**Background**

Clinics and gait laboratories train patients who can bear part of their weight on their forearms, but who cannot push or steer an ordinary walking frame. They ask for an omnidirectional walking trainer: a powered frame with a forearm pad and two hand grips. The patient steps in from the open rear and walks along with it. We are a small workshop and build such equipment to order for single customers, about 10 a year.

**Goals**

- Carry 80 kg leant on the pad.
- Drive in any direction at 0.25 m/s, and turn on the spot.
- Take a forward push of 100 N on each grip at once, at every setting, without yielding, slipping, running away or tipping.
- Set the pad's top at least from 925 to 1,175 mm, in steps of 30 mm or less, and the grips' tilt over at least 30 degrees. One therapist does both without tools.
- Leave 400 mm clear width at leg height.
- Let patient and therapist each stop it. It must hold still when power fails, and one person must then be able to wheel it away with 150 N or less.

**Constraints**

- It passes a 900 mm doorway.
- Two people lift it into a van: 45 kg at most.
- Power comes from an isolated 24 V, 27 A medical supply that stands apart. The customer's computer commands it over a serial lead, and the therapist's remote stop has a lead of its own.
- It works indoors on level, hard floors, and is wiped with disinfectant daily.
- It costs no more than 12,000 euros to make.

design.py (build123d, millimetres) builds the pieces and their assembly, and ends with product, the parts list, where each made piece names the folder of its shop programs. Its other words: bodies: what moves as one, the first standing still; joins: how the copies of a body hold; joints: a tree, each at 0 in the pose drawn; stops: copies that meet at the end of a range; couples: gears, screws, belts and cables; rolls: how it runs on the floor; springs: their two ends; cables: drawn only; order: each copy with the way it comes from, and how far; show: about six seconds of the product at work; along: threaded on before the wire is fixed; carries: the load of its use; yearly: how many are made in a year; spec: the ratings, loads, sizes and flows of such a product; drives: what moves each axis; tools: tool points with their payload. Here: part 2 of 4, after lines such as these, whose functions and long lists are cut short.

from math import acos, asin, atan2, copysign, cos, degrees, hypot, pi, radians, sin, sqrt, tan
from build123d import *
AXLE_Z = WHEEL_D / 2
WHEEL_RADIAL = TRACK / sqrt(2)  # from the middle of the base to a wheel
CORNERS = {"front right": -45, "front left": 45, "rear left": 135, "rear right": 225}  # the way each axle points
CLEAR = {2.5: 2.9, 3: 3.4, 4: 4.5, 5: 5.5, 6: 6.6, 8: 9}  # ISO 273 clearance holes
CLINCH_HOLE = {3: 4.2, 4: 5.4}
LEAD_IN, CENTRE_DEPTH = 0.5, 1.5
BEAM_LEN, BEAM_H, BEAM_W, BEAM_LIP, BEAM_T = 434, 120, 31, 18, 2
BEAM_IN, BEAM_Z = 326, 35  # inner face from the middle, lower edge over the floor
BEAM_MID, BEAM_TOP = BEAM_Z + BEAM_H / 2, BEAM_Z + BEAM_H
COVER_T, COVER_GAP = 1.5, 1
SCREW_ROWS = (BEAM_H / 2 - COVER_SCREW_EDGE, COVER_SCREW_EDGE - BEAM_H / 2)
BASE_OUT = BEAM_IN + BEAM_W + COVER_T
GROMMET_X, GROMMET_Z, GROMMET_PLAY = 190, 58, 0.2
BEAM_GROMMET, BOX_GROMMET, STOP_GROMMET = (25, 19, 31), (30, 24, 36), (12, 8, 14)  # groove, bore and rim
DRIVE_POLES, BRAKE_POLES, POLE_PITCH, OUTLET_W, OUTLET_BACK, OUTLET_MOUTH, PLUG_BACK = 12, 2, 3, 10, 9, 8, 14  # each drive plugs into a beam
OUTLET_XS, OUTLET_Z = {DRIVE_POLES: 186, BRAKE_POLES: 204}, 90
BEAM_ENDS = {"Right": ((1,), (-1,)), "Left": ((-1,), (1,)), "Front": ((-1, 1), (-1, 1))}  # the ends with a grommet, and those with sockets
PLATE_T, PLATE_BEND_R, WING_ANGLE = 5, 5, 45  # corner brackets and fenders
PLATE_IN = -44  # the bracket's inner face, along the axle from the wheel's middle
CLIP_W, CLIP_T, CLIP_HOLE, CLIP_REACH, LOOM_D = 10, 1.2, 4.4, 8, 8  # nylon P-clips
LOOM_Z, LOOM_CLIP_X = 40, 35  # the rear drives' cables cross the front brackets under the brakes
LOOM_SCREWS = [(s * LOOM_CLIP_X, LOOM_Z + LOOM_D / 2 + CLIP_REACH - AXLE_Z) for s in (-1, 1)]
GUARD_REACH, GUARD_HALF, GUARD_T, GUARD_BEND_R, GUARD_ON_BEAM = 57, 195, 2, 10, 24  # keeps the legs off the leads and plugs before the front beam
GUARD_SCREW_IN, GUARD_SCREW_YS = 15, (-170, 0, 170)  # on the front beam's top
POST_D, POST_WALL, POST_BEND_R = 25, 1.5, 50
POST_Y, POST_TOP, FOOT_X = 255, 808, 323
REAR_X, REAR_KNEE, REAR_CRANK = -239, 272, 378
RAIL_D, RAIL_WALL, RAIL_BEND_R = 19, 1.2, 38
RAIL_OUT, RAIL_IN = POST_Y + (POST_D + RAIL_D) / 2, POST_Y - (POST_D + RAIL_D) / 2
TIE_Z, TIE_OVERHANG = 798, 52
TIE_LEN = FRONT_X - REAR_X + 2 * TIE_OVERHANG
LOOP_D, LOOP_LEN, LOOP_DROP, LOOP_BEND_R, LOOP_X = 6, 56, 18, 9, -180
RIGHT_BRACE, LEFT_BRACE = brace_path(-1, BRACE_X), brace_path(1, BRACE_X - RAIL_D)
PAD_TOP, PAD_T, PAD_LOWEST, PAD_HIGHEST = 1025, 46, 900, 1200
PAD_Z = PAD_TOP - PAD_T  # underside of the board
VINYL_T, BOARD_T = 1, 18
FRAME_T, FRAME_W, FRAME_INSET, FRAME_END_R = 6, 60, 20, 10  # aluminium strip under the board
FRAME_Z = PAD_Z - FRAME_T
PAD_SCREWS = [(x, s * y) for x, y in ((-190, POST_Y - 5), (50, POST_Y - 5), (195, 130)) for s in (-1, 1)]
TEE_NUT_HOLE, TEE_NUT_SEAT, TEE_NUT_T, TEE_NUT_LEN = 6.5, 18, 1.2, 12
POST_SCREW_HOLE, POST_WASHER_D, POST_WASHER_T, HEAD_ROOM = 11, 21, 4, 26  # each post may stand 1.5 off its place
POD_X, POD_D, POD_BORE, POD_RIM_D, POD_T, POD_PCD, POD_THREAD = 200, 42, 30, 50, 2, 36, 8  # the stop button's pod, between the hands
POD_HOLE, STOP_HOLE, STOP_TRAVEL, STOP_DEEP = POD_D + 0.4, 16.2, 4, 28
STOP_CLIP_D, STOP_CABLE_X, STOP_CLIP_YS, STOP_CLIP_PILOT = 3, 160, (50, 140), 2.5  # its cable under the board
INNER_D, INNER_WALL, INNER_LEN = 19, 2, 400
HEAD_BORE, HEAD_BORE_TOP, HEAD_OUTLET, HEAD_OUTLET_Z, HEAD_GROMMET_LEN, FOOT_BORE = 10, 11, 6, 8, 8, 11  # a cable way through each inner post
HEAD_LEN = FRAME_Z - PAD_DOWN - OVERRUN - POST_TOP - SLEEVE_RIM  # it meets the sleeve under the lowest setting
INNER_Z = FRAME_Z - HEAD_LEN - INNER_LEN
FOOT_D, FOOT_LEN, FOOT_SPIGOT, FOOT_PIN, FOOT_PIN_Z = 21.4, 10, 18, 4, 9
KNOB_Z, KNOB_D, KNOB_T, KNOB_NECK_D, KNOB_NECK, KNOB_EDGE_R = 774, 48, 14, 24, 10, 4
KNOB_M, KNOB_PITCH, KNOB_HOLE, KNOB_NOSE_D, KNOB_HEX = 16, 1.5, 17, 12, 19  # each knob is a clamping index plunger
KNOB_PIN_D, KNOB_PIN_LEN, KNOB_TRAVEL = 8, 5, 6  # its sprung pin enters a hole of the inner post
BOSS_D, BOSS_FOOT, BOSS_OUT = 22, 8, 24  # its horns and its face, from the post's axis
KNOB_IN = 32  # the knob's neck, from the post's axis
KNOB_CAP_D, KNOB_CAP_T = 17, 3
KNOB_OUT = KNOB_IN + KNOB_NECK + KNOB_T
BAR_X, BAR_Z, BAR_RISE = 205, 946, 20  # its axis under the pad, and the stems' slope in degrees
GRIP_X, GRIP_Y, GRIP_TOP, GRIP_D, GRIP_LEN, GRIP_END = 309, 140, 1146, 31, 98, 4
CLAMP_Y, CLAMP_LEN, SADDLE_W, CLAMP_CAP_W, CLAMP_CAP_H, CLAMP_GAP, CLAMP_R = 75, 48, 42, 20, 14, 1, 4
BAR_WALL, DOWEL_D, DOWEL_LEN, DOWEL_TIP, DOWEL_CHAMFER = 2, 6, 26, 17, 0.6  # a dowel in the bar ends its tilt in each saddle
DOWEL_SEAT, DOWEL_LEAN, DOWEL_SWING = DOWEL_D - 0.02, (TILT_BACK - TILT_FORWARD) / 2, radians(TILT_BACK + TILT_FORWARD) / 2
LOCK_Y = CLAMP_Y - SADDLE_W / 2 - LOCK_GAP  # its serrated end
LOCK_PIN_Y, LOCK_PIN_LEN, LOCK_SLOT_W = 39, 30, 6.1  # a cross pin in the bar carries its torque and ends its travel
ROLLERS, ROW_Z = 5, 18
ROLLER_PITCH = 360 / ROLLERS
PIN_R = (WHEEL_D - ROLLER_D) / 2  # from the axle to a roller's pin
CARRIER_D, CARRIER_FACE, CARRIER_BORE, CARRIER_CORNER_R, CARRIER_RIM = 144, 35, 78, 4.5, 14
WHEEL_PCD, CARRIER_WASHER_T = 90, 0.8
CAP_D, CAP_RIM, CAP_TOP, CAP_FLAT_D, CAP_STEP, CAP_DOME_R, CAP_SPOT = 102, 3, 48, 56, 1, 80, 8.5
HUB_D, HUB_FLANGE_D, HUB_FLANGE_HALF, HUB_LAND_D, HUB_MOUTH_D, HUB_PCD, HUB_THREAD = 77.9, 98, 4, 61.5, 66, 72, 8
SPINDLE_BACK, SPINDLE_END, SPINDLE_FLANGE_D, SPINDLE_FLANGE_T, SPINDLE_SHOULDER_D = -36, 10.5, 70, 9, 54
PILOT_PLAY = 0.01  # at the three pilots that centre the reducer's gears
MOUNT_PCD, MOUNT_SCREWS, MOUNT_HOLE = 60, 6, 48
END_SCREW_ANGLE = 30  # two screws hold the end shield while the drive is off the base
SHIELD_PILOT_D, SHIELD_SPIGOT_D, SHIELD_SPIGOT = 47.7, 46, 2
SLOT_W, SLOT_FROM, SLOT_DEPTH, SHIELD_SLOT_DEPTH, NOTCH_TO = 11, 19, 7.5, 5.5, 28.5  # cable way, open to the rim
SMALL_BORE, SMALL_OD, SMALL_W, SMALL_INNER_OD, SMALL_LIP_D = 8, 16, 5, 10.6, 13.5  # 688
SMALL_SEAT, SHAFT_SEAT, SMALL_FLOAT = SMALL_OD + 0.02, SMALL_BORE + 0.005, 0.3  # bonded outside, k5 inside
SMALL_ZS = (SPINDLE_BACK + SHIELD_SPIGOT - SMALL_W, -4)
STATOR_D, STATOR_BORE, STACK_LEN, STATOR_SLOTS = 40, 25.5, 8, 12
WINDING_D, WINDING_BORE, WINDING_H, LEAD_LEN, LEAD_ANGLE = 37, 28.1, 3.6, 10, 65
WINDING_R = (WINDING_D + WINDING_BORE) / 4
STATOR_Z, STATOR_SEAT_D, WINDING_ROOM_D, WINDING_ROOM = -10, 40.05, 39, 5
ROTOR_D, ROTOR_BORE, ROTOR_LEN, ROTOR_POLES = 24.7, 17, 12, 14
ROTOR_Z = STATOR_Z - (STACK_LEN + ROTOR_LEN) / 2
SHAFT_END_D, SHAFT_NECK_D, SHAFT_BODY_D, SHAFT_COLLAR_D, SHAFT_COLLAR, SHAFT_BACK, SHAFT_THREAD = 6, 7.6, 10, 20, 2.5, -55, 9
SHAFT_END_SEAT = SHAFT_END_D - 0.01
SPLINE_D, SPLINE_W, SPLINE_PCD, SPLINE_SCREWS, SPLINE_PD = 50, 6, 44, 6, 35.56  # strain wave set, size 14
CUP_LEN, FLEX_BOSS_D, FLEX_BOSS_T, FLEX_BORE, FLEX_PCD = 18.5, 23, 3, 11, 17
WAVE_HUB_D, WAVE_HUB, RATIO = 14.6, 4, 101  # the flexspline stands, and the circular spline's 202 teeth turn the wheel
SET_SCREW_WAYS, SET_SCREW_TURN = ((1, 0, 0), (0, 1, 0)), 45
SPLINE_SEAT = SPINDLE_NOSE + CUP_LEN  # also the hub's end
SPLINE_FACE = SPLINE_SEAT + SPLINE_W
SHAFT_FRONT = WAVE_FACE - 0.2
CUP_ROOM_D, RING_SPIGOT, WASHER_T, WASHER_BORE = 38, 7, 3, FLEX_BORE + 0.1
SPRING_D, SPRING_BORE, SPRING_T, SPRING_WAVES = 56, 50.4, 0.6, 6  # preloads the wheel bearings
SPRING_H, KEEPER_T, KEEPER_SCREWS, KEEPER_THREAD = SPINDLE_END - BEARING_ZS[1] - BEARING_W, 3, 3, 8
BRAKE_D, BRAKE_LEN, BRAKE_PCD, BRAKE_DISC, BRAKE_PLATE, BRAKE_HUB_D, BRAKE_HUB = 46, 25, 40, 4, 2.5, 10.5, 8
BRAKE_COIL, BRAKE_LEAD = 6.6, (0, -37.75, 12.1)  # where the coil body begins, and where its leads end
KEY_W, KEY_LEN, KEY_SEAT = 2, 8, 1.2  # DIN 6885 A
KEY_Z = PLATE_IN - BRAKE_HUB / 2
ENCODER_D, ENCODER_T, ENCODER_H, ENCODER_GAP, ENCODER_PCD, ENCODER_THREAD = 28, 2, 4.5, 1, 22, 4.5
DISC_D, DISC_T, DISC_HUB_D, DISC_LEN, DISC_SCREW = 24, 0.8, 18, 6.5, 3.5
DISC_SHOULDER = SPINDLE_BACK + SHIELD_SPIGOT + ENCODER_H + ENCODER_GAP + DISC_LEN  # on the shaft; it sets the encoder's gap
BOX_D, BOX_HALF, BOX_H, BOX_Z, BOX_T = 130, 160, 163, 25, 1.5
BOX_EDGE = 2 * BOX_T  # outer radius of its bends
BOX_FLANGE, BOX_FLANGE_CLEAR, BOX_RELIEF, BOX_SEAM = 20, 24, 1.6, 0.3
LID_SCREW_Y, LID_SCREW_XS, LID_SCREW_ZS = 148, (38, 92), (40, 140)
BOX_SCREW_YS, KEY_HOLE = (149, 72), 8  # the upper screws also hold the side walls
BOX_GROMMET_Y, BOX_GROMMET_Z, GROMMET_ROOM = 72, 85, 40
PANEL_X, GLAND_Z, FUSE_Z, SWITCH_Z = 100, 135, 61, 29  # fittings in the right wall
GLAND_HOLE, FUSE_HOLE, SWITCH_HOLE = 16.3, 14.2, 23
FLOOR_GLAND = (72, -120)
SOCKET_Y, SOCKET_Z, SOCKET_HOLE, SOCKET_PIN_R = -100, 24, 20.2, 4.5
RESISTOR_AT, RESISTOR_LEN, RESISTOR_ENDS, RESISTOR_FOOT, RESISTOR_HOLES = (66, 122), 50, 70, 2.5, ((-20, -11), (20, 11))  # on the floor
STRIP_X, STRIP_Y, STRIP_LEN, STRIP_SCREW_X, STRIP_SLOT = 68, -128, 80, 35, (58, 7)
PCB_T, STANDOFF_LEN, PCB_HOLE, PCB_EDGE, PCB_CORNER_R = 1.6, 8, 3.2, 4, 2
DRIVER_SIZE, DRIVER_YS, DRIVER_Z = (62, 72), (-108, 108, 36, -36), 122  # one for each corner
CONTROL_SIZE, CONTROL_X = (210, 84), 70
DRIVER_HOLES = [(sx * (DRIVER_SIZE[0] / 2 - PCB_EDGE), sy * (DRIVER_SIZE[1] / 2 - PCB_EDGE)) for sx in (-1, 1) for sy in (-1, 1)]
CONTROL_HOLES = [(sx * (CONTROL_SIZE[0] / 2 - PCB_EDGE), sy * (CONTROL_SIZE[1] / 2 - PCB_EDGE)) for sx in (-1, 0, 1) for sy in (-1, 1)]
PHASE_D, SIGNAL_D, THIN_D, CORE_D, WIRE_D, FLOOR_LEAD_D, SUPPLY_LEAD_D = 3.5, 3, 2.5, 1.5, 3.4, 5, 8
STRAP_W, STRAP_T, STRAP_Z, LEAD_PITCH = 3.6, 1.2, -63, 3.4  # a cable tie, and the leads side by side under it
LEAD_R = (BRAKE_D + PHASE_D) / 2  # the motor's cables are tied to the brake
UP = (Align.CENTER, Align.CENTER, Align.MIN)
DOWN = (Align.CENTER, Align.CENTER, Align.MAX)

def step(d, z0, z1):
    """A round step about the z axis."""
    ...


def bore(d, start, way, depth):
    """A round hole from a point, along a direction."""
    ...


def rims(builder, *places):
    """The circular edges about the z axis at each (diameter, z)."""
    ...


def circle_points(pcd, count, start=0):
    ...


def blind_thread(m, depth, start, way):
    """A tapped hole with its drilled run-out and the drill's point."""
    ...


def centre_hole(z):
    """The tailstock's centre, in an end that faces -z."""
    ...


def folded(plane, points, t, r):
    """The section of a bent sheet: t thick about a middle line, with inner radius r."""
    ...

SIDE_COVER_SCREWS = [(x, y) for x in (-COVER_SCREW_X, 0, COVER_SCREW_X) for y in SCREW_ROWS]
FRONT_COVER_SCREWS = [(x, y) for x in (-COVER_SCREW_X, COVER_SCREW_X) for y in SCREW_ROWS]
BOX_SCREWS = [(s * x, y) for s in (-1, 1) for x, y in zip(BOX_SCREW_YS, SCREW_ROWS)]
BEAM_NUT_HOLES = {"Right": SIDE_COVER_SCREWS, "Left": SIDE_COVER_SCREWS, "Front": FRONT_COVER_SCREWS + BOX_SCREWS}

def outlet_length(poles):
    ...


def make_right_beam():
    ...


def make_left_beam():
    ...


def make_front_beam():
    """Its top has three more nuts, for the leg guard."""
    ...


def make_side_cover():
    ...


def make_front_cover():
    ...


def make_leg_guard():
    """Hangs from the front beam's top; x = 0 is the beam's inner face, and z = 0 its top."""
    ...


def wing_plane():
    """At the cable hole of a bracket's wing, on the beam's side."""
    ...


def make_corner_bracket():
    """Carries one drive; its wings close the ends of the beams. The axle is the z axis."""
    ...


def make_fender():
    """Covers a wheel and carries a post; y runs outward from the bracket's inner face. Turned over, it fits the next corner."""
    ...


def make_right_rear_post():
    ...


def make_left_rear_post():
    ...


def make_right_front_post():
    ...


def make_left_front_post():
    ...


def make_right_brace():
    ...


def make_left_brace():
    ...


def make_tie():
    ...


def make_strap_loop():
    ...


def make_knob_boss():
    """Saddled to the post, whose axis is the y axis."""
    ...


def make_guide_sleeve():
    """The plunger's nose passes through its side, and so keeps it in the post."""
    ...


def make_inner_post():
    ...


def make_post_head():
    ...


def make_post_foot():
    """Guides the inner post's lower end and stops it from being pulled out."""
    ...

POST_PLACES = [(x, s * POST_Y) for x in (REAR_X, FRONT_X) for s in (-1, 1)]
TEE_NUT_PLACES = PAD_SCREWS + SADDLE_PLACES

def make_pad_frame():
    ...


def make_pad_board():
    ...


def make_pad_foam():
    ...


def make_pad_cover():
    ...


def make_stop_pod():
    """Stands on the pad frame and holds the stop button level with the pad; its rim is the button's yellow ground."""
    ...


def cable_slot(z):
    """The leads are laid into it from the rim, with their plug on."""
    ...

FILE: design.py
def shield_blank():
    face, back = SPINDLE_BACK + SHIELD_SPIGOT, PLATE_IN + PLATE_T
    with BuildPart() as shield:
        add([step(SHIELD_PILOT_D, PLATE_IN, back), step(SPINDLE_FLANGE_D, back, SPINDLE_BACK), step(SHIELD_SPIGOT_D - 0.02, SPINDLE_BACK, face)])
        Hole(SMALL_LIP_D / 2)
        add(step(SMALL_SEAT, SMALL_ZS[0], face), mode=Mode.SUBTRACT)
        chamfer(rims(shield, (SHIELD_PILOT_D, PLATE_IN), (SHIELD_SPIGOT_D - 0.02, face), (SMALL_SEAT, face)), LEAD_IN)
    return shield.part


def make_end_shield():
    """Closes the spindle and carries the rear rotor bearing and the encoder; the brake's disc rubs on its back."""
    face, back = SPINDLE_BACK + SHIELD_SPIGOT, PLATE_IN + PLATE_T
    with BuildPart() as shield:
        add(shield_blank())
        with PolarLocations(MOUNT_PCD / 2, MOUNT_SCREWS):
            Hole(CLEAR[5] / 2)
        with Locations(Plane((0, 0, back), x_dir=(1, 0, 0), z_dir=(0, 0, -1))):
            with PolarLocations(MOUNT_PCD / 2, 2, -END_SCREW_ANGLE):
                CounterSinkHole(CLEAR[3] / 2, SCREW_HEADS["countersunk"][3][0] / 2, counter_sink_angle=90)
        with PolarLocations(BRAKE_PCD / 2, 3, 90):
            Hole(3 / 2)
        for x, y in circle_points(ENCODER_PCD, 2):
            add(blind_thread(2.5, ENCODER_THREAD, (x, y, face), (0, 0, -1)), mode=Mode.SUBTRACT)
        extrude(cable_slot(face), amount=-SHIELD_SLOT_DEPTH, mode=Mode.SUBTRACT)
    return shield.part


def shaft_blank(stock=0):
    """stock: what is left for grinding on the seats of the bearings and the wave generator."""
    rear_seat, collar, front_seat = SMALL_ZS[0] + SMALL_W, ROTOR_Z + ROTOR_LEN, SMALL_ZS[1] + SMALL_W + 1
    end, seat, body, rotor = SHAFT_END_SEAT, SHAFT_SEAT + stock, SHAFT_BODY_D - 0.03, ROTOR_BORE - 0.03
    with BuildPart() as shaft:
        add([step(end, SHAFT_BACK, SMALL_ZS[0] - 1), step(seat, SMALL_ZS[0] - 1, rear_seat), step(body, rear_seat, SMALL_ZS[1]),
             step(rotor, DISC_SHOULDER, collar), step(SHAFT_COLLAR_D, collar, collar + SHAFT_COLLAR),
             step(seat, SMALL_ZS[1], front_seat), step(SHAFT_NECK_D, front_seat, SPLINE_SEAT), step(end + stock, SPLINE_SEAT, SHAFT_FRONT)])
        chamfer(rims(shaft, (end, SHAFT_BACK), (seat, SMALL_ZS[0] - 1), (body, rear_seat), (rotor, DISC_SHOULDER), (end + stock, SHAFT_FRONT)), 0.3)
    return shaft.part


def make_rotor_shaft():
    with BuildPart() as shaft:
        add(shaft_blank())
        add(centre_hole(SHAFT_BACK), mode=Mode.SUBTRACT)
        add(blind_thread(4, SHAFT_THREAD, (0, 0, SHAFT_FRONT), (0, 0, -1)), mode=Mode.SUBTRACT)
        with BuildSketch(Plane((0, SHAFT_END_D / 2 - KEY_SEAT, KEY_Z), x_dir=(0, 0, 1), z_dir=(0, 1, 0))):
            SlotOverall(KEY_LEN, KEY_W)
        extrude(amount=KEY_W, mode=Mode.SUBTRACT)
    return shaft.part


def ring_blank():
    back, spigot, seat = SPLINE_SEAT - RING_SPIGOT, HUB_MOUTH_D - PILOT_PLAY, SPLINE_D + PILOT_PLAY
    with BuildPart() as ring:
        add([step(spigot, back, SPLINE_SEAT), step(HUB_D, SPLINE_SEAT, SPLINE_FACE)])
        Hole(CUP_ROOM_D / 2)
        add(step(seat, SPLINE_SEAT, SPLINE_FACE), mode=Mode.SUBTRACT)
        chamfer(rims(ring, (spigot, back), (seat, SPLINE_FACE)), LEAD_IN)
        chamfer(rims(ring, (HUB_D, SPLINE_FACE)), 0.3)
    return ring.part


def make_spline_ring():
    """Centres the circular spline in the hub, and takes its torque to the hub's end face."""
    with BuildPart() as ring:
        add(ring_blank())
        with PolarLocations(SPLINE_PCD / 2, SPLINE_SCREWS):
            Hole(3 / 2)
        with PolarLocations(HUB_PCD / 2, SPLINE_SCREWS):
            Hole(CLEAR[3] / 2)
    return ring.part


def washer_blank():
    return ring(FLEX_BOSS_D, WASHER_BORE, 0, WASHER_T)


def make_cup_washer():
    """Clamps the flexspline's boss to the spindle."""
    with BuildPart() as washer:
        add(washer_blank())
        with PolarLocations(FLEX_PCD / 2, SPLINE_SCREWS):
            Hole(CLEAR[3] / 2)
    return washer.part


def keeper_blank():
    return ring(SPRING_D, CUP_ROOM_D, 0, KEEPER_T)


def make_bearing_keeper():
    """Holds the wheel on the spindle, through the spring on the outer bearing's inner ring."""
    with BuildPart() as keeper:
        add(keeper_blank())
        with PolarLocations(SPLINE_PCD / 2, KEEPER_SCREWS):
            Hole(CLEAR[3] / 2)
    return keeper.part


# ================================================================ control box
def control_holes_in_box():
    return [(CONTROL_X - v, u) for u, v in CONTROL_HOLES]


def resistor_holes_in_box():
    return [(RESISTOR_AT[0] + x, RESISTOR_AT[1] + y) for x, y in RESISTOR_HOLES]


def driver_holes_in_box():
    return [(y + u, DRIVER_Z + v) for y in DRIVER_YS for u, v in DRIVER_HOLES]


def make_box_chassis():
    """Floor, rear wall and two side walls, with flanges for the lid and for the rear wall."""
    half, side, corner = BOX_T / 2, BOX_HALF - BOX_T / 2, BOX_EDGE + BOX_RELIEF
    front, top, flange = BOX_D - BOX_EDGE, BOX_H - BOX_EDGE, BOX_HALF - BOX_FLANGE
    with BuildPart() as box:
        sides = folded(Plane.YZ.offset(corner), [(-side, top), (-side, half), (side, half), (side, top)], BOX_T, BOX_T)
        extrude(sides, amount=front - corner, dir=(1, 0, 0))
        rear = folded(Plane.XZ, [(half, BOX_H), (half, half), (BOX_D, half)], BOX_T, BOX_T)
        extrude(rear, amount=BOX_HALF - corner, both=True)
        with Locations((0, 0, corner)):  # the walls meet at the rear corners
            Box(BOX_T, 2 * (BOX_HALF - BOX_T - BOX_SEAM), BOX_H - corner, align=(Align.MIN, Align.CENTER, Align.MIN))
        for s in (-1, 1):
            aft = folded(Plane.XY.offset(BOX_FLANGE_CLEAR), [(corner + BOX_EDGE, s * side), (BOX_RELIEF + half, s * side), (BOX_RELIEF + half, s * flange)], BOX_T, BOX_T)
            extrude(aft, amount=top - BOX_FLANGE_CLEAR, dir=(0, 0, 1))
            upper = folded(Plane.YZ.offset(BOX_FLANGE_CLEAR), [(s * side, top - BOX_EDGE), (s * side, BOX_H - half), (s * flange, BOX_H - half)], BOX_T, BOX_T)
            extrude(upper, amount=BOX_D - 2 * BOX_FLANGE_CLEAR, dir=(1, 0, 0))
            fore = folded(Plane.XY.offset(BOX_FLANGE_CLEAR), [(front - BOX_EDGE, s * side), (BOX_D - half, s * side), (BOX_D - half, s * flange)], BOX_T, BOX_T)
            extrude(fore, amount=top - BOX_FLANGE_CLEAR, dir=(0, 0, 1))
        holes = [bore(CLINCH_HOLE[3], (x, y, 0), (0, 0, 1), BOX_T) for x, y in control_holes_in_box() + resistor_holes_in_box()]
        holes += [bore(GLAND_HOLE, (*FLOOR_GLAND, 0), (0, 0, 1), BOX_T)]
        holes += [bore(CLINCH_HOLE[3], (0, y, z), (1, 0, 0), BOX_T) for y, z in driver_holes_in_box()]
        holes += [bore(CLEAR[4], (0, y, BEAM_MID + z - BOX_Z), (1, 0, 0), corner) for y, z in BOX_SCREWS]
        holes += [bore(d, (PANEL_X, -BOX_HALF, z), (0, 1, 0), BOX_T) for d, z in ((GLAND_HOLE, GLAND_Z), (FUSE_HOLE, FUSE_Z), (SWITCH_HOLE, SWITCH_Z))]
        for s in (-1, 1):
            holes.append(bore(GROMMET_ROOM, (0, s * BOX_GROMMET_Y, BOX_GROMMET_Z - BOX_Z), (1, 0, 0), BOX_T))
            holes.append(bore(KEY_HOLE, (BOX_D, s * BOX_SCREW_YS[0], BEAM_MID + SCREW_ROWS[0] - BOX_Z), (-1, 0, 0), BOX_T))
            holes += [bore(CLINCH_HOLE[4], (x, s * LID_SCREW_Y, BOX_H), (0, 0, -1), BOX_T) for x in LID_SCREW_XS]
            holes += [bore(CLINCH_HOLE[4], (BOX_D, s * LID_SCREW_Y, z), (-1, 0, 0), BOX_T) for z in LID_SCREW_ZS]
        add(holes, mode=Mode.SUBTRACT)
    return box.part


def make_box_lid():
    """Top and front of the box."""
    half = BOX_T / 2
    with BuildPart() as lid:
        extrude(folded(Plane.XZ, [(0, BOX_H + half), (BOX_D + half, BOX_H + half), (BOX_D + half, 0)], BOX_T, BOX_T), amount=BOX_HALF, both=True)
        with BuildSketch(Plane.XY.offset(BOX_H)):
            with Locations(*[(x, s * LID_SCREW_Y) for x in LID_SCREW_XS for s in (-1, 1)]):
                Circle(CLEAR[4] / 2)
            with Locations((STRIP_X, STRIP_Y)):
                RectangleRounded(*STRIP_SLOT, 1)
                with GridLocations(2 * STRIP_SCREW_X, 0, 2, 1):
                    Circle(CLINCH_HOLE[3] / 2)
        extrude(amount=BOX_T, mode=Mode.SUBTRACT)
        with BuildSketch(Plane.YZ.offset(BOX_D)):
            with Locations(*[(s * LID_SCREW_Y, z) for z in LID_SCREW_ZS for s in (-1, 1)]):
                Circle(CLEAR[4] / 2)
            with Locations((SOCKET_Y, SOCKET_Z)):
                Circle(SOCKET_HOLE / 2)
        extrude(amount=BOX_T, mode=Mode.SUBTRACT)
    return lid.part


def bare_board(size, holes):
    with BuildPart() as board:
        with BuildSketch():
            RectangleRounded(*size, PCB_CORNER_R)
            with Locations(*holes):
                Circle(PCB_HOLE / 2, mode=Mode.SUBTRACT)
        extrude(amount=PCB_T)
    return board.part


def make_driver_board():
    return bare_board(DRIVER_SIZE, DRIVER_HOLES)


def make_control_board():
    return bare_board(CONTROL_SIZE, CONTROL_HOLES)


# ================================================================ bought parts, to their catalogue sizes
SCREW_HEADS = {  # diameter, height and key size
    "cap": {2.5: (4.5, 2.5, 2), 3: (5.5, 3, 2.5), 5: (8.5, 5, 4), 6: (10, 6, 5)},
    "button": {3: (5.7, 1.65, 2), 4: (7.6, 2.2, 2.5), 5: (9.5, 2.75, 3), 8: (14, 4.4, 5)},
    "countersunk": {3: (6.72, 1.86, 2)},
}


def make_screw(kind, m, length):
    """ISO 4762 cap, ISO 7380 button or ISO 10642 countersunk screw."""
    d, h, key = SCREW_HEADS[kind][m]
    tip = 0.12 * m
    head = {"cap": [(m / 2, 0), (d / 2, 0), (d / 2, 0.9 * h), (0.45 * d, h), (0, h)],
            "button": [(m / 2, 0), (d / 2, 0), (d / 2, 0.15 * h), (0.42 * d, 0.55 * h), (0.22 * d, h), (0, h)],
            "countersunk": [(m / 2, -h), (d / 2, 0), (0, 0)]}[kind]
    with BuildPart() as screw:
        with BuildSketch(Plane.XZ):
            Polygon((0, -length), (m / 2 - tip, -length), (m / 2, tip - length), *head, align=None)
        revolve(axis=Axis.Z)
        with BuildSketch(Plane.XY.offset(head[-1][1])):
            RegularPolygon(key / 2, 6, major_radius=False)
        extrude(amount=-0.55 * h, mode=Mode.SUBTRACT)
    return screw.part


def make_tapping_screw():
    with BuildPart() as screw:
        add([step(3.5, -13, 0), step(6.6, 0, 2.9)])
        fillet(rims(screw, (6.6, 2.9)), 1.2)
        chamfer(rims(screw, (3.5, -13)), 1.4)
        with Locations((0, 0, 2.9)):
            for turn in (0, 90):
                Box(3.8, 0.8, 1.6, rotation=(0, 0, turn), align=DOWN, mode=Mode.SUBTRACT)
    return screw.part


def make_set_screw():
    with BuildPart() as screw:
        Cylinder(1.5, 4, align=DOWN)
        chamfer(screw.edges().group_by(Axis.Z)[0], 0.35)
        with BuildSketch():
            RegularPolygon(0.75, 6, major_radius=False)
        extrude(amount=-1.5, mode=Mode.SUBTRACT)
    return screw.part


def ring(d, hole, z0, z1):
    with BuildPart() as part:
        add(step(d, z0, z1))
        Hole(hole / 2)
    return part.part


def make_bearing_outer(d, inner_od, width):
    """Outer ring with the seals, which lie a little under its faces."""
    with BuildPart() as outer:
        add(step(d, 0, width))
        Hole(inner_od / 2 + 0.05)
        seal = inner_od + 0.55 * (d - inner_od)
        add([step(seal, 0, 0.3), step(seal, width - 0.3, width)], mode=Mode.SUBTRACT)
    return outer.part


def make_clinch_nut(m):
    with BuildPart() as nut:
        add([step(CLINCH_HOLE[m], -0.9, 0), step({3: 6.3, 4: 7.9}[m], 0, {3: 1.5, 4: 2}[m])])
        Hole(m / 2)
    return nut.part


def make_tee_nut():
    with BuildPart() as nut:  # its four prongs, which are driven into the wood, are left off
        add([step(17, 0, TEE_NUT_T), step(TEE_NUT_HOLE, TEE_NUT_T - TEE_NUT_LEN, 0)])
        Hole(5 / 2)
    return nut.part


def make_dowel(length=DOWEL_LEN):
    with BuildPart() as dowel:
        Cylinder(DOWEL_D / 2, length, align=UP)
        chamfer(dowel.edges().filter_by(GeomType.CIRCLE), DOWEL_CHAMFER)
    return dowel.part


def make_drive_strap():
    """A cable tie, drawn shut round the brake and the leads under it."""
    r, corner = BRAKE_D / 2, (LEAD_PITCH + PHASE_D / 2, -LEAD_R - PHASE_D / 2)
    angle = atan2(corner[1], corner[0]) + acos(r / hypot(*corner))
    x, y = r * cos(angle), r * sin(angle)
    with BuildSketch() as bundle:
        Circle(r)
        Polygon((-x, y), (-corner[0], corner[1]), corner, (x, y), align=None)
    with BuildPart() as tie:
        with BuildSketch():
            offset(bundle.sketch, amount=STRAP_T)
            add(bundle.sketch, mode=Mode.SUBTRACT)
        extrude(amount=STRAP_W / 2, both=True)
        with Locations((0, r + STRAP_T / 2)):
            Box(6.4, 4.6, 6.2, align=(Align.CENTER, Align.MIN, Align.CENTER))
    return tie.part


def make_p_clip(d):
    """Drawn screwed shut on z = 0, its cable along y over the origin."""
    r, b = (d + CLIP_T) / 2, 1 + CLIP_T / 2  # to the middle of the band: the loop, and the upper leg's bend
    loop, leg, screw = r + CLIP_T / 2, 1.5 * CLIP_T, d / 2 + CLIP_REACH
    fall = asin((loop - leg - b) / (r + b))
    knee = (r + b) * cos(fall)
    with BuildPart() as clip:
        with BuildSketch(Plane.XZ):
            with BuildLine():
                Line((screw + CLIP_W / 2, CLIP_T / 2), (0, CLIP_T / 2))
                CenterArc((0, loop), r, -90, -270 - degrees(fall))
                CenterArc((knee, leg + b), b, 180 - degrees(fall), 90 + degrees(fall))
                Line((knee, leg), (screw + CLIP_W / 2, leg))
            trace(line_width=CLIP_T)
        extrude(amount=CLIP_W / 2, both=True)
        with Locations((screw, 0)):
            Hole(CLIP_HOLE / 2)
    return clip.part


def make_outlet(poles):
    """Keyed two-row socket that snaps into a beam's web, whose face is z = 0."""
    length, half = outlet_length(poles), OUTLET_W / 2
    with BuildPart() as outlet:
        with BuildSketch(Plane.XY.offset(-OUTLET_BACK)):
            RectangleRounded(OUTLET_W, length, 0.5)
        extrude(amount=OUTLET_BACK + OUTLET_MOUTH)
        Box(OUTLET_W + 4, length + 4, 1.5, align=UP)
        with BuildSketch(Plane.XZ):  # sprung wings
            Polygon((half - 1, -BEAM_T), (half + 0.2, -BEAM_T), (half + 0.8, -BEAM_T - 0.6), (half, 1 - OUTLET_BACK), (half - 1, 1 - OUTLET_BACK), align=None)
            mirror(about=Plane.YZ)
        extrude(amount=2, both=True)
        extrude(plug_nose(poles, 0.2), amount=OUTLET_MOUTH, mode=Mode.SUBTRACT)
    return outlet.part


def plug_nose(poles, play=0):
    """One corner is cut off as its key."""
    with BuildSketch(mode=Mode.PRIVATE) as nose:
        Rectangle(OUTLET_W - 2.5 + play, outlet_length(poles) - 2.5 + play)
        chamfer(nose.vertices().sort_by(Axis((0, 0, 0), (1, 1, 0)))[-1], 1.5)
    return nose.sketch


def make_lead_plug(poles):
    """Drawn as it sits in its socket."""
    length = outlet_length(poles)
    with BuildPart() as plug:
        extrude(plug_nose(poles), amount=OUTLET_MOUTH)
        with Locations((0, 0, OUTLET_MOUTH)):
            Box(OUTLET_W - 1, length, PLUG_BACK - OUTLET_MOUTH, align=UP)
        with Locations((0, -length / 2, PLUG_BACK)):  # latch
            Box(4, 2, 3, align=(Align.CENTER, Align.MAX, Align.MAX))
        with Locations((0, -length / 2 - 0.8, PLUG_BACK)):
            Box(4, 1.2, PLUG_BACK - 3, align=(Align.CENTER, Align.MAX, Align.MAX))
    return plug.part


def make_plunger_body():
    """z is measured from the post's axis. Its clamping sleeve, which the knob screws against the post, is drawn as its nose"""
    with BuildPart() as body:
        add([step(KNOB_NOSE_D, INNER_D / 2, POST_D / 2), step(KNOB_M, POST_D / 2, BOSS_OUT)])
        with BuildSketch(Plane.XY.offset(BOSS_OUT)):
            RegularPolygon(KNOB_HEX / 2, 6, major_radius=False)
        extrude(amount=KNOB_IN - BOSS_OUT)
        Hole(KNOB_PIN_D / 2 + 0.05)
    return body.part


def make_plunger_pin():
    tip = INNER_D / 2 - KNOB_PIN_LEN
    with BuildPart() as pin:
        add(step(KNOB_PIN_D, tip, KNOB_OUT - KNOB_CAP_T))
        chamfer(rims(pin, (KNOB_PIN_D, tip)), 2 * LEAD_IN)
    return pin.part


def make_knob():
    with BuildPart() as knob:
        add([step(KNOB_NECK_D, KNOB_IN, KNOB_OUT - KNOB_T), step(KNOB_D, KNOB_OUT - KNOB_T, KNOB_OUT)])
        fillet(rims(knob, (KNOB_D, KNOB_OUT), (KNOB_D, KNOB_OUT - KNOB_T)), KNOB_EDGE_R)
        with Locations((0, 0, KNOB_OUT)):
            CounterBoreHole(KNOB_PIN_D / 2, KNOB_CAP_D / 2, KNOB_CAP_T)
    return knob.part


def make_knob_cap():
    with BuildPart() as cap:
        add(step(KNOB_CAP_D, KNOB_OUT - KNOB_CAP_T, KNOB_OUT))
        chamfer(rims(cap, (KNOB_CAP_D, KNOB_OUT)), LEAD_IN)
    return cap.part


def make_bearing_spring():
    """Drawn at its working height; free, it is 0.6 higher."""
    wave, angles = (SPRING_H - SPRING_T) / 2, [2 * pi * i / (12 * SPRING_WAVES) for i in range(12 * SPRING_WAVES)]
    edges = [Edge.make_spline([(d / 2 * cos(a), d / 2 * sin(a), wave * (1 + cos(SPRING_WAVES * a))) for a in angles], periodic=True) for d in (SPRING_BORE, SPRING_D)]
    with BuildPart() as spring:
        extrude(Face.make_surface_from_curves(*edges), amount=SPRING_T, dir=(0, 0, 1))
    return spring.part


def make_spring_pin():
    with BuildPart() as pin:
        Cylinder(FOOT_PIN / 2, 18)
        chamfer(pin.edges().filter_by(GeomType.CIRCLE), 0.4)
        Hole(1.2)
        Box(FOOT_PIN, 0.6, 18, align=(Align.MIN, Align.CENTER, Align.CENTER), mode=Mode.SUBTRACT)
    return pin.part


def make_key():
    with BuildPart() as key:
        with BuildSketch():
            SlotOverall(KEY_LEN, KEY_W)
        extrude(amount=KEY_W)
    return key.part


def make_grommet(size, panel):
    groove, hole, rim = size
    with BuildPart() as grommet:
        add([step(rim, 0, 2), step(rim, -panel - 2, -panel)])
        fillet(grommet.edges().filter_by(GeomType.CIRCLE), 0.8)
        add(step(groove, -panel, 0))
        Hole(hole / 2)
        fillet(rims(grommet, (hole, 2), (hole, -panel - 2)), 0.4)
    return grommet.part


def make_tube_plug():
    tube = RAIL_D - 2 * RAIL_WALL
    with BuildPart() as plug:
        add(step(RAIL_D, 0, 3))
        fillet(rims(plug, (RAIL_D, 3)), 1.2)
        add([step(tube - 2.4, -11, 0), *[step(tube, -z, 0.9 - z) for z in (3, 6, 9)]])
        add(step(tube - 4.8, -11, 0), mode=Mode.SUBTRACT)
    return plug.part


def make_grip():
    """Closed rubber grip for a 19 mm bar; z = 0 is the bar's end."""
    end, mouth = GRIP_D / 2 - 1.5, GRIP_END - GRIP_LEN
    with BuildPart() as grip:
        with BuildSketch(Plane.XZ):
            with BuildLine():
                ThreePointArc((end, mouth), (GRIP_D / 2, GRIP_END - GRIP_LEN / 2), (end, GRIP_END))
                Polyline((end, GRIP_END), (0, GRIP_END), (0, mouth), (end, mouth))
            make_face()
        revolve(axis=Axis.Z)
        fillet(rims(grip, (2 * end, GRIP_END), (2 * end, mouth)), 3)
        add(step(0.97 * RAIL_D, mouth, 0), mode=Mode.SUBTRACT)  # it is stretched over the bar
    return grip.part


def make_clamp_lever():
    """Flat tension lever with an M6 x 25 stud."""
    with BuildPart() as lever:
        add([step(6, -25, 0), step(12, 0, 9)])
        chamfer(rims(lever, (6, -25), (12, 9)), 0.7)
        with BuildSketch(Plane.XY.offset(4)):
            with Locations((20, 0)):
                SlotOverall(48, 8)
        extrude(amount=4)
    return lever.part


def make_stator_stack():
    """The motor's parts share one origin: the face of the stack that seats on its shoulder."""
    with BuildPart() as stack:
        add(ring(STATOR_D, STATOR_BORE, 0, STACK_LEN))
        with PolarLocations(STATOR_BORE / 2, STATOR_SLOTS):
            Box(2.4, 1.2, STACK_LEN, align=UP, mode=Mode.SUBTRACT)  # slot mouths
    return stack.part


def make_stator_windings():
    ends = (-WINDING_H, STACK_LEN + WINDING_H)
    with BuildPart() as windings:
        add([ring(WINDING_D, WINDING_BORE, ends[0], 0), ring(WINDING_D, WINDING_BORE, STACK_LEN, ends[1])])
        chamfer(rims(windings, *[(d, z) for d in (WINDING_D, WINDING_BORE) for z in ends]), 0.3 * WINDING_H)
        with Locations(*[(0, 0, z) for z in ends]):
            with PolarLocations(WINDING_R, STATOR_SLOTS):
                Box(6.5, 0.77, 1.5 * WINDING_H, mode=Mode.SUBTRACT)  # between the coils
    return windings.part


def make_motor_leads():
    """Three phase leads, and the board with the three Hall sensors."""
    top = STACK_LEN + WINDING_H
    with BuildPart() as leads:
        add(ring(2 * WINDING_R + 4, STATOR_BORE + 0.8, top, top + 1.2))
        split(bisect_by=Plane.YZ)
        with Locations((0, 0, STACK_LEN + 0.2)):
            with PolarLocations(STATOR_BORE / 2 + 0.65, 3, -240 / ROTOR_POLES, 720 / ROTOR_POLES):
                Box(1, 2.8, WINDING_H + 0.8, align=UP)
        with Locations((WINDING_R, 0, top)):
            with GridLocations(0, 1.4, 1, 5):
                Box(1.2, 1.2, 2.5, align=UP)
        with Locations((0, 0, top)):
            with PolarLocations(WINDING_R, 3, 180 - 180 / STATOR_SLOTS, 1080 / STATOR_SLOTS):
                Cylinder(0.6, LEAD_LEN, align=UP)
    return leads.part


def make_rotor():
    with BuildPart() as rotor:
        with Locations((0, 0, STACK_LEN / 2)):
            Cylinder(ROTOR_D / 2, ROTOR_LEN)
            Hole(ROTOR_BORE / 2)
            with PolarLocations(ROTOR_D / 2, ROTOR_POLES):
                Box(4.2, 0.5, ROTOR_LEN, mode=Mode.SUBTRACT)  # between the magnets
    return rotor.part


def make_circular_spline():
    """The reducer's parts share one origin: the circular spline's face on the cup's side."""
    with BuildPart() as spline:
        add(ring(SPLINE_D, SPLINE_PD + 0.07, 0, SPLINE_W))  # the fine teeth are drawn as a smooth face
        chamfer(rims(spline, (SPLINE_D, 0), (SPLINE_D, SPLINE_W)), LEAD_IN)
        with PolarLocations(SPLINE_PCD / 2, SPLINE_SCREWS):
            Hole(3.5 / 2)
    return spline.part


def make_flexspline():
    r, wall, boss, low = SPLINE_PD / 2 - 0.12, 0.43, FLEX_BOSS_D / 2, -CUP_LEN
    with BuildPart() as cup:
        with BuildSketch(Plane.XZ):
            Polygon((0, low), (boss, low), (boss, low + wall / 2), (r - 4 * wall, low + wall / 2), (r - wall / 2, low + 4 * wall), (r - wall / 2, -wall),
                    (r, 0), (r, SPLINE_W), (r - 1.5 * wall, SPLINE_W), (r - 1.5 * wall, low + 4.5 * wall), (r - 4.5 * wall, low + 1.5 * wall),
                    (boss, low + 1.5 * wall), (boss, low + FLEX_BOSS_T), (0, low + FLEX_BOSS_T), align=None)
        revolve(axis=Axis.Z)
        Hole(FLEX_BORE / 2)
        with PolarLocations(FLEX_PCD / 2, SPLINE_SCREWS):
            Hole(3.5 / 2)
    return cup.part


def make_wave_generator():
    ball, race = 0.07 * SPLINE_PD, 0.82 * SPLINE_PD
    with BuildPart() as plug:
        add([step(0.95 * SPLINE_PD, 0, SPLINE_W - 0.3), step(WAVE_HUB_D, 0, SPLINE_W + WAVE_HUB)])
        add(ring(race + 0.8 * ball, race - 0.8 * ball, SPLINE_W / 2, SPLINE_W), mode=Mode.SUBTRACT)  # between the races of its thin bearing
        with Locations((0, 0, SPLINE_W / 2)):
            with PolarLocations(race / 2, 23):
                Sphere(ball / 2)
        Hole(SHAFT_END_D / 2)
        add([bore(3, (0, 0, SPLINE_W + WAVE_HUB / 2), direction, WAVE_HUB_D) for direction in SET_SCREW_WAYS], mode=Mode.SUBTRACT)
    return plug.part

def make_brake_body():
    """The brake's parts share one origin: the face that they are screwed to."""
    with BuildPart() as body:
        add(step(BRAKE_D, BRAKE_COIL, BRAKE_LEN))
        chamfer(rims(body, (BRAKE_D, BRAKE_LEN)), LEAD_IN)
        add(step(28.8, BRAKE_LEN - 0.8, BRAKE_LEN), mode=Mode.SUBTRACT)
        with PolarLocations(BRAKE_PCD / 2, 3, 90):
            Cylinder(2.5, BRAKE_COIL, align=UP)  # spacer sleeves
            Hole(3.2 / 2)
        Hole(BRAKE_HUB_D / 2 + 0.5)
        with Locations((0, -BRAKE_D / 2, BRAKE_LEAD[2])):
            Box(3.6, 6, 2.3, mode=Mode.SUBTRACT)  # where the leads come out
    return body.part


def make_brake_plate():
    with BuildPart() as plate:
        add(ring(BRAKE_D - 1, BRAKE_HUB_D + 1, BRAKE_DISC, BRAKE_DISC + BRAKE_PLATE))
        with PolarLocations(BRAKE_PCD / 2, 3, 90):
            Hole(2.7)
    return plate.part


def make_brake_disc():
    with BuildPart() as disc:
        add([step(33, 0, BRAKE_DISC), step(BRAKE_HUB_D, 0, BRAKE_HUB)])
        Hole(SHAFT_END_D / 2)
        Box(KEY_W, SHAFT_END_D / 2 + 1, BRAKE_HUB, align=(Align.CENTER, Align.MIN, Align.MIN), mode=Mode.SUBTRACT)
    return disc.part


def make_brake_release():
    """A quarter turn lifts the plate, and stays; a switch in it then opens the coil's circuit."""
    with BuildPart() as knob:
        add(step(26, BRAKE_LEN - 0.8, BRAKE_LEN + 2))
        with BuildSketch(Plane.XY.offset(BRAKE_LEN + 2)):
            SlotOverall(25, 4)
        extrude(amount=8)
    return knob.part


def make_brake_leads():
    with BuildPart() as leads:
        add([bore(1.3, (x, *BRAKE_LEAD[1:]), (0, 1, 0), 17.5) for x in (-0.72, 0.72)])
    return leads.part


def make_encoder_reader():
    with BuildPart() as reader:
        add(ring(ENCODER_D, SHAFT_BODY_D + 2, 0, ENCODER_T))
        with Locations((0, -DISC_D / 2 + 2.5, 0)):
            Box(7, 5, ENCODER_H, align=UP)
        with PolarLocations(ENCODER_PCD / 2, 2):
            Hole(2.7 / 2)
    return reader.part


def make_encoder_disc():
    """z = 0 is the face that is read."""
    with BuildPart() as disc:
        add([step(DISC_D, 0, DISC_T), step(DISC_HUB_D, 0, DISC_LEN)])
        Hole(SHAFT_BODY_D / 2)
        add(bore(3, (0, 0, DISC_SCREW), (0, 1, 0), DISC_HUB_D), mode=Mode.SUBTRACT)
    return disc.part


def make_resistor():
    with BuildPart() as resistor:
        Box(RESISTOR_LEN, 15, 15, align=UP)
        with Locations(*RESISTOR_HOLES):
            Box(10, 8, RESISTOR_FOOT, align=UP)
            Hole(3.2 / 2)
        with Locations((0, 0, 8)):
            Cylinder(1, RESISTOR_ENDS, rotation=(0, 90, 0))
    return resistor.part


def make_panel_nut(across, m, height):
    """Thin nut behind a panel whose front is z = 0."""
    with BuildPart() as nut:
        with BuildSketch(Plane.XY.offset(-BOX_T)):
            RegularPolygon(across / 2, 6, major_radius=False)
            Circle(m / 2, mode=Mode.SUBTRACT)
        extrude(amount=-height)
    return nut.part


def make_gland():
    with BuildPart() as gland:
        add([step(16, -8, 0), step(18, 0, 22)])
        fillet(rims(gland, (18, 22)), 5)
        for z, height in ((0, 5), (7, 8)):
            with BuildSketch(Plane.XY.offset(z)):
                RegularPolygon(19 / 2, 6, major_radius=False)
            extrude(amount=height)
        Hole(FLOOR_LEAD_D / 2)
    return gland.part


def make_fuse_holder():
    with BuildPart() as holder:
        add([step(19, 0, 3), step(16, 3, 12), step(14, -12, 0), step(12, -38, -12)])
        fillet(rims(holder, (16, 12)), 1.5)
        with Locations((0, 0, 12)):
            Box(10, 1.5, 1.5, align=DOWN, mode=Mode.SUBTRACT)  # coin slot in the cap
        with Locations((0, -3.5, -38), (0, 3.5, -38)):
            Box(4.8, 0.8, 7, align=DOWN)
    return holder.part


def make_switch_body():
    r = SWITCH_HOLE / 2 - 0.15
    with BuildPart() as body:
        add([step(26, 0, 2.2), step(2 * r, -17, 0)])
        fillet(rims(body, (26, 2.2)), 1)
        with BuildSketch(Plane.XZ):  # sprung wings
            Polygon((r - 1, -BOX_T), (r + 0.15, -BOX_T), (r + 0.75, -BOX_T - 0.6), (r - 0.5, -16), (r - 1, -16), align=None)
            mirror(about=Plane.YZ)
        extrude(amount=2.5, both=True)
        Sphere(9.8, mode=Mode.SUBTRACT)
        with Locations((0, -3.5, -17), (0, 3.5, -17)):
            Box(6.3, 0.8, 8, align=DOWN)
    return body.part


def make_switch_rocker():
    with BuildPart() as rocker:
        with Locations(Rot(10, 0, 0)):
            Sphere(9.6)
            with Locations((0, 0, -4.8)):
                Box(20, 20, 10, align=DOWN, mode=Mode.SUBTRACT)
            for tilt, side in ((10, Align.MIN), (-10, Align.MAX)):
                with Locations(Location((0, 0, 2), (tilt, 0, 0))):
                    Box(30, 30, 20, align=(Align.CENTER, side, Align.MIN), mode=Mode.SUBTRACT)
    return rocker.part


def make_supply_socket():
    """z = 0 is the panel's back."""
    with BuildPart() as socket:
        add([step(20, -8.5, 13), step(24, -2.5, 0)])
        add(step(17, 1, 13), mode=Mode.SUBTRACT)
        with Locations((0, 0, -13.5)):
            with PolarLocations(SOCKET_PIN_R, 2):
                Cylinder(1.5, 24.5, align=UP)
    return socket.part


def make_supply_plug():
    """Drawn as it sits in the socket."""
    with BuildPart() as plug:
        add([step(23.5, 4.5, 16.5), step(21, 16.5, 37), step(14, 37, 46)])
        chamfer(rims(plug, (21, 37)), 3)
        add(step(20, 4.5, 13), mode=Mode.SUBTRACT)
        add(step(16.7, 1, 13))
        with PolarLocations(SOCKET_PIN_R, 2):
            Cylinder(1.53, 12, align=UP, mode=Mode.SUBTRACT)
        add(step(SUPPLY_LEAD_D, 38, 46), mode=Mode.SUBTRACT)
    return plug.part


def make_stop_body():
    with BuildPart() as body:
        add([step(20, 0, 5), step(16, -9.5, 0)])
        fillet(rims(body, (20, 5)), 1.2)
        add(step(13.4, 0, 5), mode=Mode.SUBTRACT)
    return body.part


def make_stop_head():
    with BuildPart() as head:
        add([step(30, 13, 27), step(13.1, 4.2, 13)])
        fillet(rims(head, (30, 27)), 7)
        fillet(rims(head, (30, 13)), 1.5)
    return head.part


def make_stop_nut():
    with BuildPart() as nut:
        add(ring(20, 16, -POD_T - 4, -POD_T))
        with PolarLocations(20 / 2, 12):
            Hole(1)
    return nut.part


def make_stop_contacts():
    with BuildPart() as contacts:
        with BuildSketch(Plane.XY.offset(-9.5)):
            RectangleRounded(20, 20, 2)
        extrude(amount=-6)
        with Locations((0, 0, -15.5)):
            with GridLocations(8.8, 0, 2, 1):
                Box(8.5, 17.8, STOP_DEEP - 15.5, align=DOWN)
        with Locations((0, 0, -STOP_DEEP)):
            with GridLocations(8.8, 13.3, 2, 2):
                Box(2.8, 0.5, 6, align=DOWN)
    return contacts.part


def make_terminal_strip():
    """Feed-through block with ten screw terminals at 5.08, and solder tags under the panel."""
    with BuildPart() as strip:
        Box(STRIP_LEN, 11, 3, align=UP)
        Box(STRIP_SLOT[0] - 2, 11, 10, align=UP)
        Box(STRIP_SLOT[0] - 2, STRIP_SLOT[1] - 1, 7, align=DOWN)
        with GridLocations(2 * STRIP_SCREW_X, 0, 2, 1):
            Hole(CLEAR[3] / 2)
        with Locations((0, 0, 10)):
            with GridLocations(5.08, 0, 10, 1):
                Cylinder(1.8, 2, align=DOWN, mode=Mode.SUBTRACT)
        with Locations((0, -5.5, 4.5)):
            with GridLocations(5.08, 0, 10, 1):
                Box(3, 8, 3, mode=Mode.SUBTRACT)
    return strip.part


# ================================================================ where the copies lie
def facing(origin, way, x_dir=None):
    """A place whose z axis points along a direction."""
    return Plane(origin, x_dir=x_dir, z_dir=way).location


def upright(angle, distance, z):
    """A place that looks outward from the middle of the base, with its y axis up."""
    c, s = cos(radians(angle)), sin(radians(angle))
    return facing((distance * c, distance * s, z), (c, s, 0), (-s, c, 0))


def on_circle(pcd, count, z, start=0, flip=False):
    return [Location((x, y, z), (180 * flip, 0, 0)) for x, y in circle_points(pcd, count, start)]


def each(frames, places):
    return [frame * place for frame in frames for place in places]


FLIP = Rot(180, 0, 0)
DRIVES = [upright(angle, WHEEL_RADIAL, AXLE_Z) for angle in CORNERS.values()]
WHEELS = [drive * Rot(0, 0, -90) for drive in DRIVES]  # a roller of the outer row is on the floor
ROWS = [Location(), Rot(0, 0, ROLLER_PITCH / 2) * FLIP]
CARRIERS = each(WHEELS, ROWS)
ROLLER_PLACES = each(CARRIERS, [Rot(0, 0, k * ROLLER_PITCH) * Location((PIN_R, 0, ROW_Z), (90, 0, 0)) for k in range(ROLLERS)])
BEAMS = [upright(angle, BEAM_IN, BEAM_MID) for angle in (-90, 90, 0)]  # right, left, front
COVERS = [beam * Pos(0, 0, BEAM_W) for beam in BEAMS]
GUARD = Pos(BEAM_IN, 0, BEAM_TOP)
GUARD_HOLES = each([GUARD], [Pos(GUARD_SCREW_IN, y, 0) for y in GUARD_SCREW_YS])
BEAM_NUTS = [[beam * Pos(x, y, BEAM_W - BEAM_T) * FLIP for row in SCREW_ROWS for x, y in holes if y == row] for beam, holes in zip(BEAMS, BEAM_NUT_HOLES.values())]
BEAM_GROMMETS = [[beam * Pos(end * GROMMET_X, GROMMET_Z - BEAM_MID, 0) * FLIP for end in ends] for beam, (ends, _) in zip(BEAMS, BEAM_ENDS.values())]
PLUGGED_INTO = ((2, -1), (2, 1), (1, 1), (0, -1))  # each drive's beam, and which end of it
OUTLETS = {poles: [BEAMS[beam] * Pos(end * x, OUTLET_Z - BEAM_MID, 0) * FLIP for beam, end in PLUGGED_INTO] for poles, x in OUTLET_XS.items()}
BRACKETS = each(DRIVES, [Pos(0, 0, PLATE_IN)])
WING_GROMMET = BRACKETS[1] * wing_plane().location
LOOM_CLIPS = each(BRACKETS[:2], [facing((x, LOOM_Z - AXLE_Z, 0), (0, 0, -1), (0, 1, 0)) for x, _ in LOOM_SCREWS])
STOP_CLIPS = [facing((STOP_CABLE_X, y, PAD_Z), (0, 0, -1), (-1, 0, 0)) for y in STOP_CLIP_YS]
FENDERS = [Rot(0, 0, angle - 90) * Pos(0, WHEEL_RADIAL + PLATE_IN, BEAM_TOP + PLATE_T / 2) * Rot(0, 180 * (angle % 180 != 45), 0) for angle in CORNERS.values()]
POSTS = [Location((x, y, 0), (0, 0, 0 if y > 0 else 180)) for x, y in POST_PLACES]  # y points away from the patient
KNOBS = [post * facing((0, 0, KNOB_Z), (0, 1, 0), (1, 0, 0)) for post in POSTS]
TIES = [facing((REAR_X - TIE_OVERHANG, s * RAIL_OUT, TIE_Z), (1, 0, 0)) for s in (-1, 1)]
TUBE_ENDS = [*[facing(path[end], (-1, 0, 0)) for path in (RIGHT_BRACE, LEFT_BRACE) for end in (0, -1)], *each(TIES, [FLIP, Pos(0, 0, TIE_LEN)])]
CLAMPS = [Pos(BAR_X, s * CLAMP_Y, BAR_Z) for s in (-1, 1)]
INWARD = [Location(), Rot(0, 0, 180)]  # at the right and the left clamp, y points to the middle of the bar
SADDLES = [clamp * turn for clamp, turn in zip(CLAMPS, INWARD)]
BAR_MIDDLE = Location((BAR_X, 0, BAR_Z), (0, DOWEL_LEAN, 0))
LOCKS = [BAR_MIDDLE * turn * Pos(0, -LOCK_Y, 0) for turn in INWARD]
LOCK_PINS = [BAR_MIDDLE * facing((-LOCK_PIN_LEN / 2, s * LOCK_PIN_Y, 0), (1, 0, 0)) for s in (-1, 1)]
POD = Pos(POD_X, 0, PAD_Z)
STOP = POD * Pos(0, 0, PAD_T + POD_T)
BOX = Pos(BASE_OUT, 0, BOX_Z)
RESISTOR = BOX * Pos(*RESISTOR_AT, BOX_T)
RESISTOR_SCREWS = each([RESISTOR], [Pos(*p) for p in RESISTOR_HOLES])
DRIVERS = [BOX * facing((STANDOFF_LEN, y, DRIVER_Z), (1, 0, 0), (0, 1, 0)) for y in DRIVER_YS]
CONTROL = BOX * Location((CONTROL_X, 0, STANDOFF_LEN), (0, 0, 90))
BOARD_HOLES = [*each(DRIVERS, [Pos(*p) for p in DRIVER_HOLES]), *each([CONTROL], [Pos(*p) for p in CONTROL_HOLES])]
LID_HOLES = [*[BOX * Pos(x, s * LID_SCREW_Y, BOX_H) for x in LID_SCREW_XS for s in (-1, 1)],
             *[BOX * facing((BOX_D, s * LID_SCREW_Y, z), (1, 0, 0)) for z in LID_SCREW_ZS for s in (-1, 1)]]
GLAND, FUSE, SWITCH = (BOX * facing((PANEL_X, -BOX_HALF, z), (0, -1, 0), (1, 0, 0)) for z in (GLAND_Z, FUSE_Z, SWITCH_Z))
SOCKET = BOX * facing((BOX_D, SOCKET_Y, SOCKET_Z), (1, 0, 0), (0, 1, 0))
STRIP = BOX * Pos(STRIP_X, STRIP_Y, BOX_H + BOX_T)
STRIP_HOLES = each([STRIP], [Pos(s * STRIP_SCREW_X, 0, 0) for s in (-1, 1)])
GLANDS = [GLAND, BOX * Pos(*FLOOR_GLAND, BOX_T)]
MOTORS = each(DRIVES, [Location((0, 0, STATOR_Z), (0, 0, LEAD_ANGLE)) * FLIP])
ENCODERS = each(DRIVES, [Pos(0, 0, SPINDLE_BACK + SHIELD_SPIGOT)])
DISCS = each(DRIVES, [Pos(0, 0, DISC_SHOULDER - DISC_LEN)])
DISC_SET_SCREW = facing((0, SHAFT_BODY_D / 2 + 4, DISC_SCREW), (0, 1, 0))
CABLE_SIDES = (1, -1, -1, 1)  # along each drive's x axis, toward its sockets
BRAKE_DISCS = each(DRIVES, [Location((0, 0, PLATE_IN), (0, 180, 0))])
BRAKES = [disc * Rot(0, 0, -120 * side) for disc, side in zip(BRAKE_DISCS, CABLE_SIDES)]
OUTER_SCREWS = on_circle(WHEEL_PCD, ROLLERS, CARRIER_FACE + CAP_RIM, ROLLER_PITCH / 2)
INNER_SCREWS = on_circle(WHEEL_PCD, ROLLERS, -CARRIER_FACE - CARRIER_WASHER_T, flip=True)
REDUCER = Pos(0, 0, SPLINE_SEAT)
WAVES = each(WHEELS, [Rot(0, 0, SET_SCREW_TURN) * REDUCER])
SET_SCREWS = [Pos(0, 0, SPLINE_W + WAVE_HUB / 2) * facing(Vector(direction) * (SHAFT_END_D / 2 + 4), direction) for direction in SET_SCREW_WAYS]


def put(shape, places):
    return [place * shape for place in places]


if __name__ == "__main__":
    assembly = Compound(children=[
        BEAMS[0] * make_right_beam(),  # Right beam-1
        BEAMS[1] * make_left_beam(),  # Left beam-1
        BEAMS[2] * make_front_beam(),  # Front beam-1
        *put(make_clinch_nut(4), sum(BEAM_NUTS, [])),  # Beam nut
        *put(make_corner_bracket(), BRACKETS),  # Corner bracket
        *put(make_fender(), FENDERS),  # Fender
        *put(make_side_cover(), COVERS[:2]),  # Side cover
        COVERS[2] * make_front_cover(),  # Front cover-1
        GUARD * make_leg_guard(),  # Leg guard-1
        *put(make_clinch_nut(4), each(GUARD_HOLES, [Pos(0, 0, -BEAM_T) * FLIP])),  # Guard nut
        *put(make_screw("button", 4, 8), each(GUARD_HOLES, [Pos(0, 0, GUARD_T)])),  # Guard screw
        *put(make_screw("button", 4, 8), each(COVERS[:2], [Pos(x, y, COVER_T) for x, y in SIDE_COVER_SCREWS]) + each(COVERS[2:], [Pos(x, y, COVER_T) for x, y in FRONT_COVER_SCREWS])),  # Cover screw
        *put(make_grommet(BEAM_GROMMET, BEAM_T), sum(BEAM_GROMMETS, [])),  # Beam grommet
        WING_GROMMET * make_grommet(STOP_GROMMET, PLATE_T),  # Bracket grommet-1
        *put(make_outlet(DRIVE_POLES), OUTLETS[DRIVE_POLES]),  # Drive socket
        *put(make_lead_plug(DRIVE_POLES), OUTLETS[DRIVE_POLES]),  # Drive plug
        *put(make_outlet(BRAKE_POLES), OUTLETS[BRAKE_POLES]),  # Brake socket
        *put(make_lead_plug(BRAKE_POLES), OUTLETS[BRAKE_POLES]),  # Brake plug
        *put(make_p_clip(LOOM_D), LOOM_CLIPS),  # Loom clip
        *put(make_screw("button", 4, 6), each(LOOM_CLIPS, [Pos(LOOM_D / 2 + CLIP_REACH, 0, 2 * CLIP_T)])),  # Loom clip screw
        Pos(0, -POST_Y, 0) * make_right_rear_post(),  # Right rear post-1
        Pos(0, POST_Y, 0) * make_left_rear_post(),  # Left rear post-1
        Pos(0, -POST_Y, 0) * make_right_front_post(),  # Right front post-1
        Pos(0, POST_Y, 0) * make_left_front_post(),  # Left front post-1
        Location() * make_right_brace(),  # Right brace-1
        Location() * make_left_brace(),  # Left brace-1
        *put(make_tie(), TIES),  # Tie
        Pos(LOOP_X, -RAIL_OUT, TIE_Z - RAIL_D / 2) * make_strap_loop(),  # Strap loop-1
        *put(make_tube_plug(), TUBE_ENDS[:4]),  # Brace plug
        *put(make_tube_plug(), TUBE_ENDS[4:]),  # Tie plug
        *put(make_knob_boss(), KNOBS),  # Knob boss
        *put(make_knob(), KNOBS),  # Knob
        *put(make_knob_cap(), KNOBS),  # Knob cap
        *put(make_plunger_pin(), KNOBS),  # Plunger pin
        *put(make_plunger_body(), KNOBS),  # Plunger body
        *put(make_guide_sleeve(), each(POSTS, [Pos(0, 0, POST_TOP)])),  # Guide sleeve
        *put(make_inner_post(), each(POSTS, [Pos(0, 0, INNER_Z)])),  # Inner post
        *put(make_post_head(), each(POSTS, [Pos(0, 0, INNER_Z + INNER_LEN)])),  # Post head
        POSTS[3] * facing((HEAD_BORE / 2, 0, FRAME_Z - HEAD_LEN + HEAD_OUTLET_Z), (1, 0, 0)) * ring(HEAD_OUTLET + 0.2, THIN_D + 1, 0, HEAD_GROMMET_LEN),  # Head grommet-1
        *put(make_post_foot(), each(POSTS, [Pos(0, 0, INNER_Z)])),  # Post foot
        *put(make_spring_pin(), each(POSTS, [Location((0, 0, INNER_Z + FOOT_PIN_Z), (90, 0, 0))])),  # Foot pin
        *put(ring(POST_WASHER_D, 8.4, 0, POST_WASHER_T), each(POSTS, [Pos(0, 0, PAD_Z)])),  # Post washer
        *put(make_screw("button", 8, 20), each(POSTS, [Pos(0, 0, PAD_Z + POST_WASHER_T)])),  # Post screw
        Pos(0, 0, FRAME_Z) * make_pad_frame(),  # Pad frame-1
        Pos(0, 0, PAD_Z) * make_pad_board(),  # Pad board-1
        Pos(0, 0, PAD_Z + BOARD_T) * make_pad_foam(),  # Pad foam-1
        Pos(0, 0, PAD_Z) * make_pad_cover(),  # Pad cover-1
        *put(make_tee_nut(), [Pos(x, y, PAD_Z + BOARD_T - TEE_NUT_T) for x, y in TEE_NUT_PLACES]),  # Tee nut
        *put(make_screw("button", 5, 20), [Pos(x, y, FRAME_Z) * FLIP for x, y in PAD_SCREWS]),  # Pad screw
        POD * make_stop_pod(),  # Stop pod-1
        *put(make_screw("button", 3, 12), each([POD], on_circle(POD_PCD, 3, -FRAME_T, flip=True))),  # Pod screw
        POD * make_grommet(STOP_GROMMET, FRAME_T),  # Pod grommet-1
